**Kick-off: heat sealing head for lithium pouch cells**

Battery laboratories and pilot lines that use our pneumatic bench sealer need a head that closes the open edge of a pouch cell: a pair of heated jaws, one fixed, one moving. Their cells change weekly, with tabs up to 0.2 mm thick crossing the seam at different places, and they don't want to change jaws each time. Plan for 200 heads a year at a factory cost below €900.

**Seam**
- 300 mm long, 3 ±0.4 mm wide, pressed at 0.3 to 0.6 MPa.
- Jaws at 170 to 200 °C, within 10 K along the seam. 180 °C within 15 minutes.
- At least 12 mm open for loading. Along the seam, nothing more than 2 mm past it towards the cell, which lies on the sealer's tray.

**Sealer**
- Each mounting face takes six M5 screws: three pairs at 140 mm pitch, rows 18 mm apart, outer holes slotted lengthwise. Open, the faces can be set 100 to 125 mm apart.
- 40 mm cylinder, up to 6 bar, 20 mm travel. The guides take 15 N m of tipping about the hole pattern's long centre line.
- Room for the head: 440 mm long, 50 mm deep. At most 9 kg, as one person fits it.
- 230 V supply. Each jaw has a type K controller and an independent type K limit controller, set to 230 °C. Exposed metal is earthed to IEC 60204-1.
- Cable anchors are fixed 258 mm along from the pattern's centre and 48 mm behind it, away from the cell.

**Use**
- The leads last a million closings. A 50 N tug on them must not reach the connections.
- Sealing faces and heaters can be replaced with hand tools.

We have general machining, grinding, sheet metal, welding and assembly in house, and regular suppliers for castings, extrusions, plastic and rubber mouldings, heat treatment, plating and electrical parts.

# The design

I set x along the seam, y towards the cell and z up. The cell side is the rear in my drawings, and the leads leave at the −x end, the left.

**A seam with tabs in it**

The seam covers 300 × 3 = 900 mm², so 0.3 to 0.6 MPa means 270 to 540 N. The 40 mm cylinder has 1,257 mm² and needs 4.3 bar for 540 N; at 6 bar it gives about 750 N. Such pressures are nothing to a metal jaw. The hard part is even heat and even pressure where a tab crosses the film.

Two metal lips would hold the width well, but a 0.2 mm tab props them apart and leaves the film beside it unpressed. Grooves would cure that for one cell only. Two soft faces would yield, but neither sets the width and both hold back heat. So I use one of each. The lower lip is metal, 3 mm wide, and sets the seam. The upper face is a silicone rib, 4 mm wide and 2 mm high, on a 2 mm sheet. I estimate 0.4 mm of squeeze at full force, twice the tab's thickness. There are no hard stops, which would take force from the film; travel ends when the rib balances the cylinder.

The cell lies right beside the seam, so the lip must be at the jaw's rear edge, and the force acts off centre. In a 35 mm deep jaw it acts 16 mm from the centre line: 750 N × 16 mm = 12 N m. A 43.5 mm jaw, about the most that the room allows with a lead bracket and its screws on it, gives 15.2 N m and overloads the guides. The 35 mm is also what the parts need. From the centre, 9 mm reaches the screw row, 4.75 mm is half a screw recess, 0.75 mm is wall and 3 mm is lip: 17.5 mm.

**One hot block, two different noses**

A jaw in one piece would save a joint, but a dented lip would then scrap a finished heater bore. I split each jaw into a heater block and a screwed-on plate. The block is alike top and bottom and serves both jaws, so the shop makes 400 of one piece. The cost aim settles this, and it also makes me keep the block and both plates within one 40 × 25 mm bar size.

For the metal I want good conduction, threads that survive reopening and a lip that stands daily wiping. Stainless steel conducts about a seventh as well as brass, which spoils the 10 K. Aluminium is lighter and conducts better, but its hardened grades soften over long service at 200 °C. Free-cutting brass C360 it is, for all four pieces.

The block is 22.5 mm high. At 35 mm it would store more heat, but two of them add 2.6 kg, for 10.1 kg in all, and the open head would be 134.5 mm high. Both break the limits.

The sealer's rows, 18 mm apart, limit the heater. A 4.2 mm tapping hole comes within 6.9 mm of the centre line, so a 14 mm bore breaks into it. A 12 mm bore leaves 0.9 mm. I tap from both faces, 9.2 mm deep, because threads run right through would leave only 0.5 mm at the bore's waist.

The upper jaw has about 3.7 kg of brass. From 20 to 180 °C, 3.7 × 380 × 160 / 500 W = 450 s, or 7.5 minutes without losses. A 250 W heater takes 15 minutes before any losses, so I choose 500 W. Over a 12 × 345 mm sheath that is about 4 W/cm². I order it wound closer at the ends, where the block loses most heat.

**Cold plates on hot blocks**

At 200 °C a block's outer screws have moved 140 × 180 × 0.00002 = 0.5 mm. A round 5.5 mm hole gives a 5 mm screw only 0.25 mm, so the plates have lengthwise slots, 5.5 × 7.5 mm. A plate fitted cold, as it should be, grows with its block and needs no such room; the slots are for one screwed on too soon. Lock washers bridge them. Across the jaw each plate can shift 0.25 mm either way, which I use to line up the lips.

The lower lip stands 10 mm above its base, which keeps the pouch's loose edge off the hot metal. The upper plate has a lip 20 mm wide, because the rubber needs area to hold on to. Clamped only at its ends, silicone would try to grow about 16 mm where the brass grows 1.3 mm, and it would wave. Bonded over its back, it can only thicken. The price is that the rear screws need three openings through the rubber. I specify a heat-conducting silicone of 60 Shore A; even so, most of the heat comes from the metal lip.

Each jaw's rear face is hot and flush with its lip, and a cell pushed against bare brass could catch fire. So guards of closed-cell silicone sponge, 1 mm thick, 22 mm high and 300 mm long, are bonded there, one on the block and one on the plate, which can still come off. At about 0.1 W/m K the sponge passes 0.1 / 0.001 × 180 = 18,000 W/m². A cell that reaches 50 mm back from the jaw stores about 2.2 MJ/m³ K, so it warms by 18,000 × 60 / (2,200,000 × 0.05) = 10 K a minute on average. The edge that touches warms faster, so a test must show whether that leaves time to pull it away.

**Seven leads on a moving jaw**

All leads leave at one end. Each block has two screw-in thermocouples there, one for control and one for the limit. If a relay sticks or the control sensor fails, 500 W lifts the lighter, lower jaw by up to 500 × 60 / (3.4 × 380) = 23 K a minute, so the limit needs its own sensor. The probe tips lie 5 mm inside the seam's end. From that end, a sensor at mid-length would need a 3.3 mm hole 175 mm deep. The earth lead has its own M4 screw.

A flat 3 mm stainless bracket carries a P-clip 37 mm off the brass. It starts 1 mm outside the seam and screens the lead ends from the loading side. From clip to anchor is 76 mm, and I allow 90 mm of lead, so the 15.4 mm stroke bends a loop and not the terminations. A clip another 50 mm out would run cooler but make the head 444 mm long.

**Making and assembling 200 sets**

Two hundred lower plates use 70 m of profile a year. That does not repay an extrusion die, and the lip would still need grinding. The brass pieces are sawn, stress relieved and milled. The joint faces are ground, then the lower lip from its joint face. The blocks are gun drilled and cross drilled, and the bore is honed after the cross drilling, so that no burrs remain in it. The strip is compression moulded and the bracket laser cut. Heaters, sensors, clips, guards and screws are bought.

The lower plate is screwed to its block. The strip is bonded to the upper plate and cured before that plate meets its block. Then come thermocouples, heaters, set screws, earth lugs, brackets and clips, and last the guards, which are bonded and cured. Each jaw is bolted to the sealer. Plates are changed and lips aligned only on cold jaws, to spare the fitter burns; heat moves both lips alike, by 16 × 180 × 0.00002 = 0.06 mm.

**Check against the brief**

- Seam length: met; lip and rib are 350 mm long.
- Seam width: met at 3 mm once aligned. If both plates sit at the wrong end of their play, the rib covers only 2.5 mm, which misses. Alignment is therefore part of set-up.
- Pressure: met on average on plain film, 540 / 900 = 0.6 MPa. Along the seam it isn't shown: the 0.3 MPa range, used about a mean of 0.45 MPa, allows only 0.14 mm of unevenness in strip, adhesive and jaws, whose tolerances must be added up. If the rib also touches beyond the film, 0.6 MPa over 350 mm takes 630 N, still within the cylinder. Missed at a tab: 0.4 mm of squeeze takes 750 / 900 = 0.83 MPa, so 0.2 mm adds 0.42 MPa, and the range is only 0.3 MPa wide. A softer rubber must give about 0.8 mm at full force, so that a tab adds only 0.21 MPa, though it will bulge more. That leaves 0.09 mm for unevenness.
- Tabs without a jaw change: missed with the present rubber, by the pressure at a tab; the softer one is to be tested.
- 170 to 200 °C: not shown for the strip, whose new grade must also stand the 230 °C limit; guards, sleeves and adhesive are for 250 °C or more. The 10 K is to be tested, as is the rib's cooler face.
- Warm-up: to be tested; I expect about 10 minutes with losses.
- Opening: met, 15 mm cold and over 14 mm hot, for 12 mm.
- Cell side: not shown. With the lips aligned, a block stands at most 0.25 mm out. Its guard adds 0.1 mm of adhesive and, even if the hot sponge swelled as freely as air, 1 × 473 / 293 = 1.6 mm: 1.95 mm in all, so 0.05 mm is left for the tolerances of sponge and brass. The faces under the guards must be set back. The hot, squeezed rib bulges only some tenths. The softer rib's bulge is still to be measured.
- Mounting: met; the pattern matches, the faces are 109.5 mm apart (100 to 125 mm) and the travel is 15.4 mm, or 15.8 mm with the softer rubber, of 20 mm.
- Tipping: met, 12 of 15 N m.
- Room and mass: met, 394 of 440 mm long, 41 of 50 mm deep and 7.5 of 9 kg.
- Supply, sensors and anchors: met, with 230 V heaters, two type K sensors a jaw and 90 mm of lead for the 76 mm. Earth continuity is to be tested.
- Million closings and the 50 N tug: to be tested.
- Replacement with hand tools: met, but a new strip means scraping, bonding and a cure, and a new plate needs its guard bonded on. A spare plate, ready bonded, avoids the wait. A heater needs about 350 mm free at the left end to slide out; without that, the jaw comes off first.
- Cost: not costed; parts and hours must be added up against the €900. The shared block, the single bar size and the standard bought parts serve it.

Two weak spots remain. The guards only slow the heat, and brass stays bare beyond the seam's ends: a cell left against a jaw could still overheat and catch fire, so the tray must hold the cell off both. And with no hard stops, the sealer's regulator alone limits the force; at 6 bar the film sees 0.83 MPa. The regulator must be locked at about 2.8 bar or less, because with the softer rubber a tab adds 0.21 MPa and plain film may then see only 0.39 MPa. The sealer's designers have yet to agree to that and to the tray.

Four jobs hold up the release:

1. Test how hot a dummy cell gets against the guards.
2. Choose the strip's new grade by squeezing samples hot, over tabs. The model that follows still has the present rubber.
3. Add up the tolerances along the seam and set back the guarded faces.
4. Cost the head, and settle the tray and the regulator.

design.py (build123d, millimetres) builds the pieces and their assembly, and ends with product, the parts list, where each made piece names the folder of its shop programs. Its other words: bodies: what moves as one, the first standing still; joins: how the copies of a body hold; joints: a tree, each at 0 in the pose drawn; holds_by: the pair that keeps a setting, or hand, or load; flexible: thin and springy; stops: copies that meet at the end of a range; order: each copy with the way it comes from, and how far; show: about six seconds of the product at work; stands: false if it is held, hung or bolted down; mounted: what a wall, door or bench holds; hosted: borne by the machine named in part_of; part_of: the larger machine; yearly: how many are made in a year; spec: the ratings, loads, sizes and flows of such a product; harnesses: wires and cables with their ends, holds and runs, cut to length.

FILE: design.py
"""Pouch cell heat sealing head: two heated brass jaws, a silicone rib against a metal lip."""
from math import asin, cos, degrees

from build123d import *


LENGTH, DEPTH, CORNER = 350, 35, 2.5
BLOCK_H = 22.5
BORE = 12  # H7, for a metric cartridge heater
LOWER_BASE, LOWER_H = 13, 23
UPPER_BASE, UPPER_H, UPPER_LIP = 9.5, 22.5, 20
SEAL_W, RIB_W = 3, 4
STRIP_T, RIB_H, STRIP_R = 2, 2, 5
OPENING = 15  # rib to lip
SQUEEZE = 0.4  # the rib's give under the cylinder's full force
GUARD_L, GUARD_H, GUARD_T = 300, 22, 1  # sponge between the hot rear faces and the cell

SCREW, SCREW_CORE, SCREW_LEAD = 5, 4.2, 0.8  # ISO M5
SCREW_PITCH, ROW_PITCH = 140, 18
THREAD_DEPTH = 9.2  # to a bottoming tap's tip: 8 of full thread, short of the bore's waist
SET_PITCH = 234
SCREW_L, SET_L = 12, 5  # plate screws and heater set screws
RECESS_W, SLOT_TRAVEL = 9.5, 2
SLOT_W, RECESS_FLOOR = 5.5, 3.5
WASHER_D, WASHER_BORE, WASHER_T = 9, 5.3, 1  # ribbed conical lock washer, pressed flat

HEATER_L, HEATER_PLAY = 345, 0.03
COLLAR_D, COLLAR_H, LEAD_IN = 14, 5, 0.4  # the heater's depth stop, and the chamfer where it enters the bore
PORT, PORT_CORE = 4, 3.3  # ISO M4 for sensors, earth and bracket
PORT_THREAD, PORT_DEPTH = 8, 9.5  # to a bottoming tap's tip, 6.9 of full thread; drilled depth
PORT_Y, SENSOR_PITCH = 11.5, 12  # sensors and earth sit in the left end face, clear of the cell
SENSOR_AF, SENSOR_H, SENSOR_THREAD = 7, 8, 6  # control sensor and separate over-temperature sensor
PROBE_D, PROBE_L, WELL_DEPTH = 3, 30, 30.5
EARTH_L, LUG_T = 8, 0.8  # earth screw and lug
LOCK_D, LOCK_BORE, LOCK_T = 7.6, 4.1, 0.9  # DIN 127 washer
BRACKET_W, BRACKET_T, BRACKET_EDGE, BRACKET_R = 20, 3, 7, 3  # carries the lead clip away from the hot brass
BRACKET_X, BRACKET_HOLE, BRACKET_SCREW_L = (-168, -158), 4.5, 10  # beyond the end of the seam
CLIP_X, CLIP_D, CLIP_W, CLIP_T = -212, 6, 12, 0.8  # P-clip round a jaw's leads
CLIP_REACH, CLIP_HOLE, CLIP_BEND, CLIP_SCREW_L = 11.5, 5.3, 1.5, 8
CLIP_LEGS, LINER_T = 1.8, 1.5
ANCHOR_X, ANCHOR_Y, LOOP_L = -258, -48, 90  # the sealer's fixed cable anchor, and the free length to it
HEATER_LEAD, SENSOR_LEAD, EARTH_LEAD = 36, 30, 58  # free from the clip; the earth has the most slack
VOLTS, WATTS, SHEATH_C = 230, 500, 220  # each heater, with its jaw at 200 C
SEAL_FORCE, CYLINDER_FORCE = 540, 750  # 0.6 MPa on a 300 x 3 seam; the sealer's 40 mm cylinder at 6 bar

END, REAR, ROW = LENGTH / 2, DEPTH / 2, ROW_PITCH / 2
SCREWS = [(i * SCREW_PITCH, y) for y in (-ROW, ROW) for i in (-1, 0, 1)]
SET_X = (-SET_PITCH / 2, SET_PITCH / 2)
SENSORS, EARTH = [(PORT_Y, i * SENSOR_PITCH / 2) for i in (1, -1)], (-PORT_Y, 0)
CLIP_AXIS = CLIP_T + LINER_T + CLIP_D / 2
STROKE = OPENING + SQUEEZE
LIP_Z = BLOCK_H + LOWER_H
STRIP_Z = LIP_Z + OPENING + RIB_H + STRIP_T
UPPER_Z = STRIP_Z + UPPER_H
BORE_Z = (BLOCK_H / 2, UPPER_Z + BLOCK_H / 2)
GUARD_Z = (BORE_Z[0], BLOCK_H + LOWER_H / 2, UPPER_Z - UPPER_H / 2, BORE_Z[1])  # one on each block and plate
JAWS = list(zip(BORE_Z, (1, -1)))  # height of each bore, and the side that the plate is on
UP = (Align.CENTER, Align.CENTER, Align.MIN)
DOWN = (Align.CENTER, Align.CENTER, Align.MAX)


def make_heater_block():
    """Origin in the middle of the bore. Top and bottom are alike, so it serves both jaws."""
    with BuildPart() as block:
        Box(LENGTH, DEPTH, BLOCK_H)
        chamfer(block.edges().filter_by(Axis.Z), CORNER)
        with Locations(Plane.YZ):
            Hole(BORE / 2)
        chamfer(block.edges().filter_by(GeomType.CIRCLE).sort_by(Axis.X)[0], LEAD_IN)
        with Locations(*SCREWS):
            Hole(SCREW_CORE / 2)
        for side in (1, -1):
            with BuildSketch(Plane.XY.offset(side * BLOCK_H / 2)), Locations(*SCREWS):
                Circle(SCREW / 2)
            extrude(amount=-side * THREAD_DEPTH, mode=Mode.SUBTRACT)
        with BuildSketch(Plane.XZ), Locations([(x, 0) for x in SET_X]):
            Circle(SCREW / 2)
        extrude(amount=REAR, mode=Mode.SUBTRACT)
        left, rear = Plane.YZ.offset(-END), Plane.XZ.offset(-REAR)
        for face, places, drilled in ((left, SENSORS, WELL_DEPTH), (left, [EARTH], PORT_DEPTH), (rear, [(x, 0) for x in BRACKET_X], PORT_DEPTH)):
            for d, depth in ((PORT_CORE, drilled), (PORT, PORT_THREAD)):
                with BuildSketch(face), Locations(places):
                    Circle(d / 2)
                extrude(amount=depth, mode=Mode.SUBTRACT)
    return block.part


def screw_slots(side):
    """Six recessed slots, running up (1) or down (-1) from a plate's joint face."""
    with BuildPart() as slots:
        for width, floor in ((SLOT_W, 0), (RECESS_W, RECESS_FLOOR)):
            with BuildSketch(Plane.XY.offset(side * floor)), Locations(*SCREWS):
                SlotCenterToCenter(SLOT_TRAVEL, width)
            extrude(amount=side * UPPER_H)
    return slots.part


def make_lower_plate():
    """Origin in the middle of the joint face; the lip points up."""
    with BuildPart() as plate:
        Box(LENGTH, DEPTH, LOWER_BASE, align=UP)
        chamfer(plate.edges().filter_by(Axis.Z).group_by(Axis.Y)[0], CORNER)
        with Locations((0, REAR - SEAL_W / 2)):
            Box(LENGTH, SEAL_W, LOWER_H, align=UP)
        add(screw_slots(1), mode=Mode.SUBTRACT)
    return plate.part


def make_upper_plate():
    """Origin in the middle of the joint face; the lip points down."""
    with BuildPart() as plate:
        Box(LENGTH, DEPTH, UPPER_H, align=DOWN)
        chamfer(plate.edges().filter_by(Axis.Z), CORNER)
        with Locations((0, -UPPER_LIP, -UPPER_BASE)):
            Box(LENGTH, DEPTH, UPPER_H, align=DOWN, mode=Mode.SUBTRACT)
        add(screw_slots(-1), mode=Mode.SUBTRACT)
    return plate.part


def make_soft_strip():
    """Its back lies on z = 0; x and y as on the upper plate."""
    with BuildPart() as strip:
        with Locations((0, REAR - UPPER_LIP / 2)):
            Box(LENGTH, UPPER_LIP, STRIP_T, align=DOWN)
        fillet(strip.edges().filter_by(Axis.Z).group_by(Axis.Y)[0], STRIP_R)
        with Locations((0, REAR - RIB_W / 2, -STRIP_T)):
            Box(LENGTH, RIB_W, RIB_H, align=DOWN)
        with BuildSketch(), Locations(*SCREWS[3:]):
            SlotCenterToCenter(SLOT_TRAVEL, RECESS_W)  # way in for the rear screws
        extrude(amount=-STRIP_T - RIB_H, mode=Mode.SUBTRACT)
    return strip.part


def make_lead_bracket():
    """Flat about z = 0, x as on the block; the ear for the clip points to +y."""
    with BuildPart() as bracket:
        with BuildSketch() as outline:
            with Locations(((CLIP_X + BRACKET_X[1]) / 2, 0)):
                Rectangle(BRACKET_X[1] - CLIP_X + 2 * BRACKET_EDGE, BRACKET_W)
            with Locations((CLIP_X, CLIP_REACH)):
                Rectangle(2 * BRACKET_EDGE, 2 * BRACKET_EDGE)
            fillet(outline.vertices(), BRACKET_R)
        extrude(amount=BRACKET_T / 2, both=True)
        with Locations([(x, 0) for x in BRACKET_X]):
            Hole(BRACKET_HOLE / 2)
        with Locations((CLIP_X, CLIP_REACH)):
            Hole(SCREW / 2)
    return bracket.part


def cap_screw(d, length, head, key):
    """ISO 4762; the head bears on z = 0."""
    with BuildPart() as screw:
        Cylinder(head / 2, d, align=UP)
        chamfer(screw.edges().sort_by(Axis.Z)[-1], d / 10)
        Cylinder(d / 2, length, align=DOWN)
        with BuildSketch(Plane.XY.offset(d)):
            RegularPolygon(key / 2, 6, major_radius=False)
        extrude(amount=-d / 2, mode=Mode.SUBTRACT)
    return screw.part


def ring(d, bore, thickness):
    with BuildPart() as washer:
        Cylinder(d / 2, thickness, align=UP)
        Hole(bore / 2)
    return washer.part


def make_plate_screw():
    return cap_screw(SCREW, SCREW_L, head=8.5, key=4)


def make_earth_screw():
    return cap_screw(PORT, EARTH_L, head=7, key=3)


def make_clip_screw():
    return cap_screw(SCREW, CLIP_SCREW_L, head=8.5, key=4)


def make_bracket_screw():
    """ISO 7380; the head bears on z = 0."""
    with BuildPart() as screw:
        Cylinder(3.8, 2.2, align=UP)
        fillet(screw.edges().sort_by(Axis.Z)[-1], 1.8)
        with BuildSketch(screw.faces().sort_by(Axis.Z)[-1]):
            RegularPolygon(1.25, 6, major_radius=False)
        extrude(amount=-1.5, mode=Mode.SUBTRACT)
        Cylinder(PORT / 2, BRACKET_SCREW_L, align=DOWN)
    return screw.part


def make_clip_band():
    """Drawn shut, on z = 0; the leads run along y, the screw is at +x."""
    loop, bend, end = CLIP_AXIS - CLIP_T / 2, CLIP_BEND + CLIP_T / 2, CLIP_REACH + CLIP_W / 2
    upper = CLIP_LEGS - CLIP_T / 2
    fall = asin((CLIP_AXIS - upper - bend) / (loop + bend))
    knee = (loop + bend) * cos(fall)
    with BuildPart() as band:
        with BuildLine(Plane.XZ) as path:
            Line((end, CLIP_T / 2), (0, CLIP_T / 2))
            CenterArc((0, CLIP_AXIS), loop, -90, -270 - degrees(fall))
            CenterArc((knee, upper + bend), bend, 180 - degrees(fall), 90 + degrees(fall))
            Line((knee, upper), (end, upper))
        with BuildSketch(Plane.YZ.offset(end)), Locations((0, CLIP_T / 2)):
            Rectangle(CLIP_W, CLIP_T)
        sweep(path=path.line)
        with Locations((CLIP_REACH, 0)):
            Hole(CLIP_HOLE / 2)
        fillet(band.edges().filter_by(Axis.Z).group_by(Axis.X)[-1], 0.4 * CLIP_W)
    return band.part


def make_clip_liner():
    """The cushion inside the band; its lips round the band's edges are left off"""
    with BuildPart() as liner:
        with BuildSketch(Plane.XZ), Locations((0, CLIP_AXIS)):
            Circle(CLIP_D / 2 + LINER_T)
            Circle(CLIP_D / 2, mode=Mode.SUBTRACT)
        extrude(amount=CLIP_W / 2 + 1, both=True)
    return liner.part


def make_guard():
    """Its back lies on y = 0, against a jaw's rear face."""
    with BuildPart() as guard:
        Box(GUARD_L, GUARD_T, GUARD_H, align=(Align.CENTER, Align.MIN, Align.CENTER))
    return guard.part


def make_washer():
    return ring(WASHER_D, WASHER_BORE, WASHER_T)


def make_lock_washer():
    return ring(LOCK_D, LOCK_BORE, LOCK_T)


def make_set_screw():
    with BuildPart() as screw:
        Cylinder(SCREW / 2, SET_L, align=DOWN)
        chamfer(screw.edges().sort_by(Axis.Z)[0], 0.6)
        with BuildSketch():
            RegularPolygon(1.25, 6, major_radius=False)
        extrude(amount=-2, mode=Mode.SUBTRACT)
    return screw.part


def make_heater():
    """Its collar seats on z = 0."""
    with BuildPart() as heater:
        Cylinder((BORE - HEATER_PLAY) / 2, HEATER_L, align=UP)
        chamfer(heater.edges().sort_by(Axis.Z)[-1], 0.6)
        Cylinder(COLLAR_D / 2, COLLAR_H, align=DOWN)
    return heater.part


def make_thermocouple():
    """Its hexagon seats on z = 0."""
    with BuildPart() as sensor:
        with BuildSketch():
            RegularPolygon(SENSOR_AF / 2, 6, major_radius=False)
        extrude(amount=SENSOR_H / 2)
        Cylinder(PORT / 2, SENSOR_H, align=UP)
        Cylinder(PORT / 2, SENSOR_THREAD, align=DOWN)
        Cylinder(PROBE_D / 2, PROBE_L, align=DOWN)
    return sensor.part


if __name__ == "__main__":
    block, screw, washer, set_screw = make_heater_block(), make_plate_screw(), make_washer(), make_set_screw()
    heater, sensor, earth_screw, lock_washer = make_heater(), make_thermocouple(), make_earth_screw(), make_lock_washer()
    bracket, bracket_screw = make_lead_bracket(), make_bracket_screw()
    band, liner, clip_screw, guard = make_clip_band(), make_clip_liner(), make_clip_screw(), make_guard()
    seats = [Pos(x, y, BLOCK_H + RECESS_FLOOR) for x, y in SCREWS]
    seats += [Pos(x, y, UPPER_Z - RECESS_FLOOR) * Rot(X=180) for x, y in SCREWS]
    lugs = [Pos(-END - LUG_T, -PORT_Y, z) * Rot(Y=-90) for z in BORE_Z]
    bracket_seats = [Pos(x, REAR + BRACKET_T, z) * Rot(X=-90) for z in BORE_Z for x in BRACKET_X]
    clips = [Pos(CLIP_X, REAR, z) * Rot(90, 0, 90 * side) for z, side in JAWS]
    clip_seats = [clip * Pos(CLIP_REACH, 0, CLIP_LEGS) for clip in clips]
    assembly = Compound(children=[
        *[Pos(0, 0, z) * block for z in BORE_Z],  # Heater block
        Pos(0, 0, BLOCK_H) * make_lower_plate(),  # Lower plate-1
        Pos(0, 0, UPPER_Z) * make_upper_plate(),  # Upper plate-1
        Pos(0, 0, STRIP_Z) * make_soft_strip(),  # Soft strip-1
        *[seat * washer for seat in seats + clip_seats],  # Washer
        *[seat * Pos(0, 0, WASHER_T) * screw for seat in seats],  # Plate screw
        *[Pos(-END, 0, z) * Rot(Y=90) * heater for z in BORE_Z],  # Heater
        *[Pos(x, -(BORE - HEATER_PLAY) / 2 - SET_L, z) * Rot(X=90) * set_screw for z in BORE_Z for x in SET_X],  # Set screw
        *[Pos(-END, y, z + side * dz) * Rot(Y=-90) * sensor for z, side in JAWS for y, dz in SENSORS],  # Thermocouple
        *[seat * lock_washer for seat in lugs + bracket_seats],  # Lock washer
        *[seat * Pos(0, 0, LOCK_T) * earth_screw for seat in lugs],  # Earth screw
        *[Pos(0, REAR + BRACKET_T / 2, z) * Rot(X=90 * side) * bracket for z, side in JAWS],  # Lead bracket
        *[seat * Pos(0, 0, LOCK_T) * bracket_screw for seat in bracket_seats],  # Bracket screw
        *[clip * band for clip in clips],  # Clip band
        *[clip * liner for clip in clips],  # Clip liner
        *[seat * Pos(0, 0, WASHER_T) * clip_screw for seat in clip_seats],  # Clip screw
        *[Pos(0, REAR, z) * guard for z in GUARD_Z],  # Guard
    ])


def copies(name, jaw, count=1, after=0):
    """The copies of a piece on jaw 1 (lower) or 2 (upper), after those used elsewhere."""
    return [f"{name}-{after + (jaw - 1) * count + i + 1}" for i in range(count)]


def fitting(jaw, side):
    """What goes onto a jaw after its plate."""
    return [
        {"put": copies("Washer", jaw, 6), "from": [0, 0, side], "travel": 30},
        {"put": copies("Plate screw", jaw, 6), "from": [0, 0, side], "travel": 40},
        {"put": copies("Thermocouple", jaw, 2), "from": [-1, 0, 0], "travel": 40},  # with heat transfer paste
        {"put": copies("Heater", jaw), "from": [-1, 0, 0], "travel": LENGTH},
        {"put": copies("Set screw", jaw, 2), "from": [0, -1, 0], "travel": 20},  # nipped hot to 0.4 N m at most, with anti-seize paste
        *[{"put": copies(name, jaw), "from": [-1, 0, 0], "travel": 15} for name in ("Lock washer", "Earth screw")],
        {"put": copies("Lead bracket", jaw), "from": [0, 1, 0], "travel": 15},
        {"put": copies("Lock washer", jaw, 2, after=2), "from": [0, 1, 0], "travel": 15},
        {"put": copies("Bracket screw", jaw, 2), "from": [0, 1, 0], "travel": 15},
        {"put": copies("Clip band", jaw) + copies("Clip liner", jaw), "from": [0, -1, 0], "travel": 40},
        {"put": copies("Washer", jaw, after=12), "from": [0, -1, 0], "travel": 40},
        {"put": copies("Clip screw", jaw), "from": [0, -1, 0], "travel": 40},
        {"put": copies("Guard", jaw, 2), "from": [0, 1, 0], "travel": 15},
    ]


def wiring(jaw):
    """A jaw's heater, earth and sensor leads: clamped on the jaw, then one sleeved loop away from the cell"""
    # They go on to the sealer's fuses, relays, controllers and limit contactor; drawn as far as its anchor, set at mid-stroke
    z, side = JAWS[jaw - 1]
    sensors = {name: {"on": copy, "by": "lead", "at": [-END - SENSOR_H, y, z + side * dz], "out": [-1, 0, 0]}
               for name, copy, (y, dz) in zip(("control", "limit"), copies("Thermocouple", jaw, 2), SENSORS)}
    return {
        "name": f"Jaw leads {jaw}",
        "ends": {"sealer": {"by": "open", "at": [ANCHOR_X, ANCHOR_Y, z - (jaw - 1) * STROKE / 2], "out": [0, 1, 0], "row": [0, 0, 1]},
                 "heater": {"on": f"Heater-{jaw}", "by": "lead", "at": [-END - COLLAR_H, 0, z], "out": [-1, 0, 0], "row": [0, 0, 1]},
                 "lug": {"on": f"Earth screw-{jaw}", "by": "ring M4", "at": [-END, -PORT_Y, z], "out": [0, 0, side], "row": [-1, 0, 0]},
                 **sensors},
        "holds": {"clip": {"by": f"Clip liner-{jaw}", "at": [CLIP_X, REAR - CLIP_AXIS, z], "along": [1, 0, 0]}},
        "runs": [{"via": ["sealer", LOOP_L, "clip", HEATER_LEAD, "heater"], "cover": "grey sleeve"},  # silicone-coated glass, for 250 C
                 ["clip", EARTH_LEAD, "lug"], *[["clip", SENSOR_LEAD, name] for name in sensors]],
        "wires": [[f"L{jaw}", "sealer.1", "heater.1", "0.75 mm2 brown PTFE", WATTS / VOLTS],
                  [f"N{jaw}", "sealer.2", "heater.2", "0.75 mm2 blue PTFE", WATTS / VOLTS],
                  ["PE", "sealer.3", "lug.1", "2.5 mm2 green-yellow PTFE"]],
        "cables": [{"kind": "2x0.22 screened flex PTFE type K thermocouple cable", "d": 2.5, "from": name, "to": "sealer",
                    "cores": [[f"{name}{jaw}+", "1", str(pin), "green", 0.001], [f"{name}{jaw}-", "2", str(pin + 1), "white", 0.001]]}
                   for name, pin in zip(sensors, (4, 6))],
    }


LOWER_STEPS = [{"put": ["Heater block-1"]}, {"put": ["Lower plate-1"], "from": [0, 0, 1], "travel": 20}, *fitting(1, 1)]
UPPER_STEPS = [{"put": ["Upper plate-1"]}, {"put": ["Soft strip-1"], "from": [0, 0, -1], "travel": 10},
               {"put": ["Heater block-2"], "from": [0, 0, 1], "travel": 20}, *fitting(2, -1)]
CLIP = f"P-clip {CLIP_D} mm, band {CLIP_W} wide, silicone-lined stainless steel, M5"

product = {
    "name": "Pouch cell heat sealing head",
    "yearly": 200,
    "part_of": "pneumatic pouch cell heat sealer",
    "stands": False,
    "mounted": ["Heater block-1", "Heater block-2"],
    "pieces": {
        "Heater block": {"folder": "heater_block", "material": "brass C360", "finish": "brass"},
        "Lower plate": {"folder": "lower_plate", "material": "brass C360", "finish": "brass"},
        "Upper plate": {"folder": "upper_plate", "material": "brass C360", "finish": "brass"},
        "Soft strip": {"folder": "soft_strip", "material": "silicone", "finish": "#a01c20 rubber"},
        "Lead bracket": {"folder": "lead_bracket", "material": "stainless steel 304", "finish": "stainless steel"},
        "Plate screw": {"bought": "ISO4762 M5x12", "finish": "stainless steel"},
        "Washer": {"bought": "ribbed conical lock washer M5, 5.3 x 9 x 1", "material": "stainless spring steel 301",
                   "finish": "stainless steel", "grams": 0.3},
        "Set screw": {"bought": "ISO4026 M5x5", "finish": "stainless steel"},
        "Heater": {"bought": f"cartridge heater {BORE} x {HEATER_L}, {VOLTS} V {WATTS} W, stop collar, ends wound closer",
                   "material": "stainless steel 304", "finish": "stainless steel", "grams": 165},
        "Thermocouple": {"bought": f"screw-in thermocouple type K, M4, probe {PROBE_D} x {PROBE_L}, 400 C", "material": "stainless steel 304",
                         "finish": "stainless steel", "grams": 4,
                         "threads": [{"male": True, "d": PORT, "pitch": 0.7, "from": [0, 0, 0], "to": [0, 0, -SENSOR_THREAD]}]},
        "Clip band": {"bought": CLIP, "material": "stainless steel 304", "finish": "stainless steel", "grams": 4.7},
        "Clip liner": {"bought": CLIP, "material": "silicone", "finish": "white rubber", "grams": 0.7, "flexible": True},
        "Clip screw": {"bought": "ISO4762 M5x8", "finish": "stainless steel"},
        "Guard": {"bought": f"closed-cell silicone sponge strip {GUARD_T} x {GUARD_H} x {GUARD_L}, for 250 C", "material": "silicone",
                  "finish": "white rubber", "grams": 2.3},
        "Bracket screw": {"bought": "ISO7380 M4x10", "finish": "stainless steel"},
        "Earth screw": {"bought": "ISO4762 M4x8", "finish": "stainless steel"},
        "Lock washer": {"bought": "spring lock washer M4, DIN 127 B, 4.1 x 7.6 x 0.9", "material": "stainless spring steel 301",
                        "finish": "stainless steel", "grams": 0.2},
    },
    "bodies": {"lower jaw": [c for step in LOWER_STEPS for c in step["put"]],
               "upper jaw": [c for step in UPPER_STEPS for c in step["put"]]},
    # Primer and a 0.1 film of RTV silicone adhesive for 260 C over the whole back, rear edges flush: hot, the strip can only thicken
    "joins": [["Soft strip-1", "Upper plate-1", "glue"],
              # The same adhesive holds the guards
              ["Guard-1", "Heater block-1", "glue"], ["Guard-2", "Lower plate-1", "glue"],
              ["Guard-3", "Upper plate-1", "glue"], ["Guard-4", "Heater block-2", "glue"]],
    # The sealer's carrier guides the upper jaw, and its air cylinder drives it, holds it up and ends the upward stroke
    "joints": [{"name": "close", "type": "slide", "on": "lower jaw", "moves": "upper jaw", "at": [0, 0, UPPER_Z + BLOCK_H],
                "axis": [0, 0, -1], "range": [0, STROKE], "hosted": True, "holds_by": "load"}],
    "stops": [{"joint": "close", "at": STROKE, "between": ["Soft strip-1", "Lower plate-1"]}],  # the rib balances the cylinder
    "harnesses": [wiring(1), wiring(2)],
    "spec": {"volts": VOLTS, "watts": 2 * WATTS, "hot": {"Heater-1": SHEATH_C, "Heater-2": SHEATH_C},
             "size": [END - CLIP_X + BRACKET_EDGE, None, UPPER_Z + BLOCK_H], "grams": 7500,
             "mates": [["Heater block-1", "M5"], ["Heater block-2", "M5"]],  # six threads each, onto the sealer's heat barriers
             "work": [{"drive": "close", "by": "fluid", "out": "close", "travel": STROKE, "newtons": SEAL_FORCE, "rated": CYLINDER_FORCE}],
             "loads": [{"on": "Lower plate-1", "newtons": SEAL_FORCE, "way": [0, 0, -1], "at": [0, REAR - SEAL_W / 2, LIP_Z]},
                       {"on": "Upper plate-1", "newtons": SEAL_FORCE, "way": [0, 0, 1], "at": [0, REAR - SEAL_W / 2, STRIP_Z]}]},
    "order": [*LOWER_STEPS, {"group": "upper jaw", "steps": UPPER_STEPS}, {"put": ["@upper jaw"], "from": [0, 0, 1], "travel": 40}],
    "show": [{"move": {"close": STROKE}, "seconds": 1.5}, {"move": {"close": STROKE}, "seconds": 3}, {"move": {"close": 0}, "seconds": 1.5}],
}
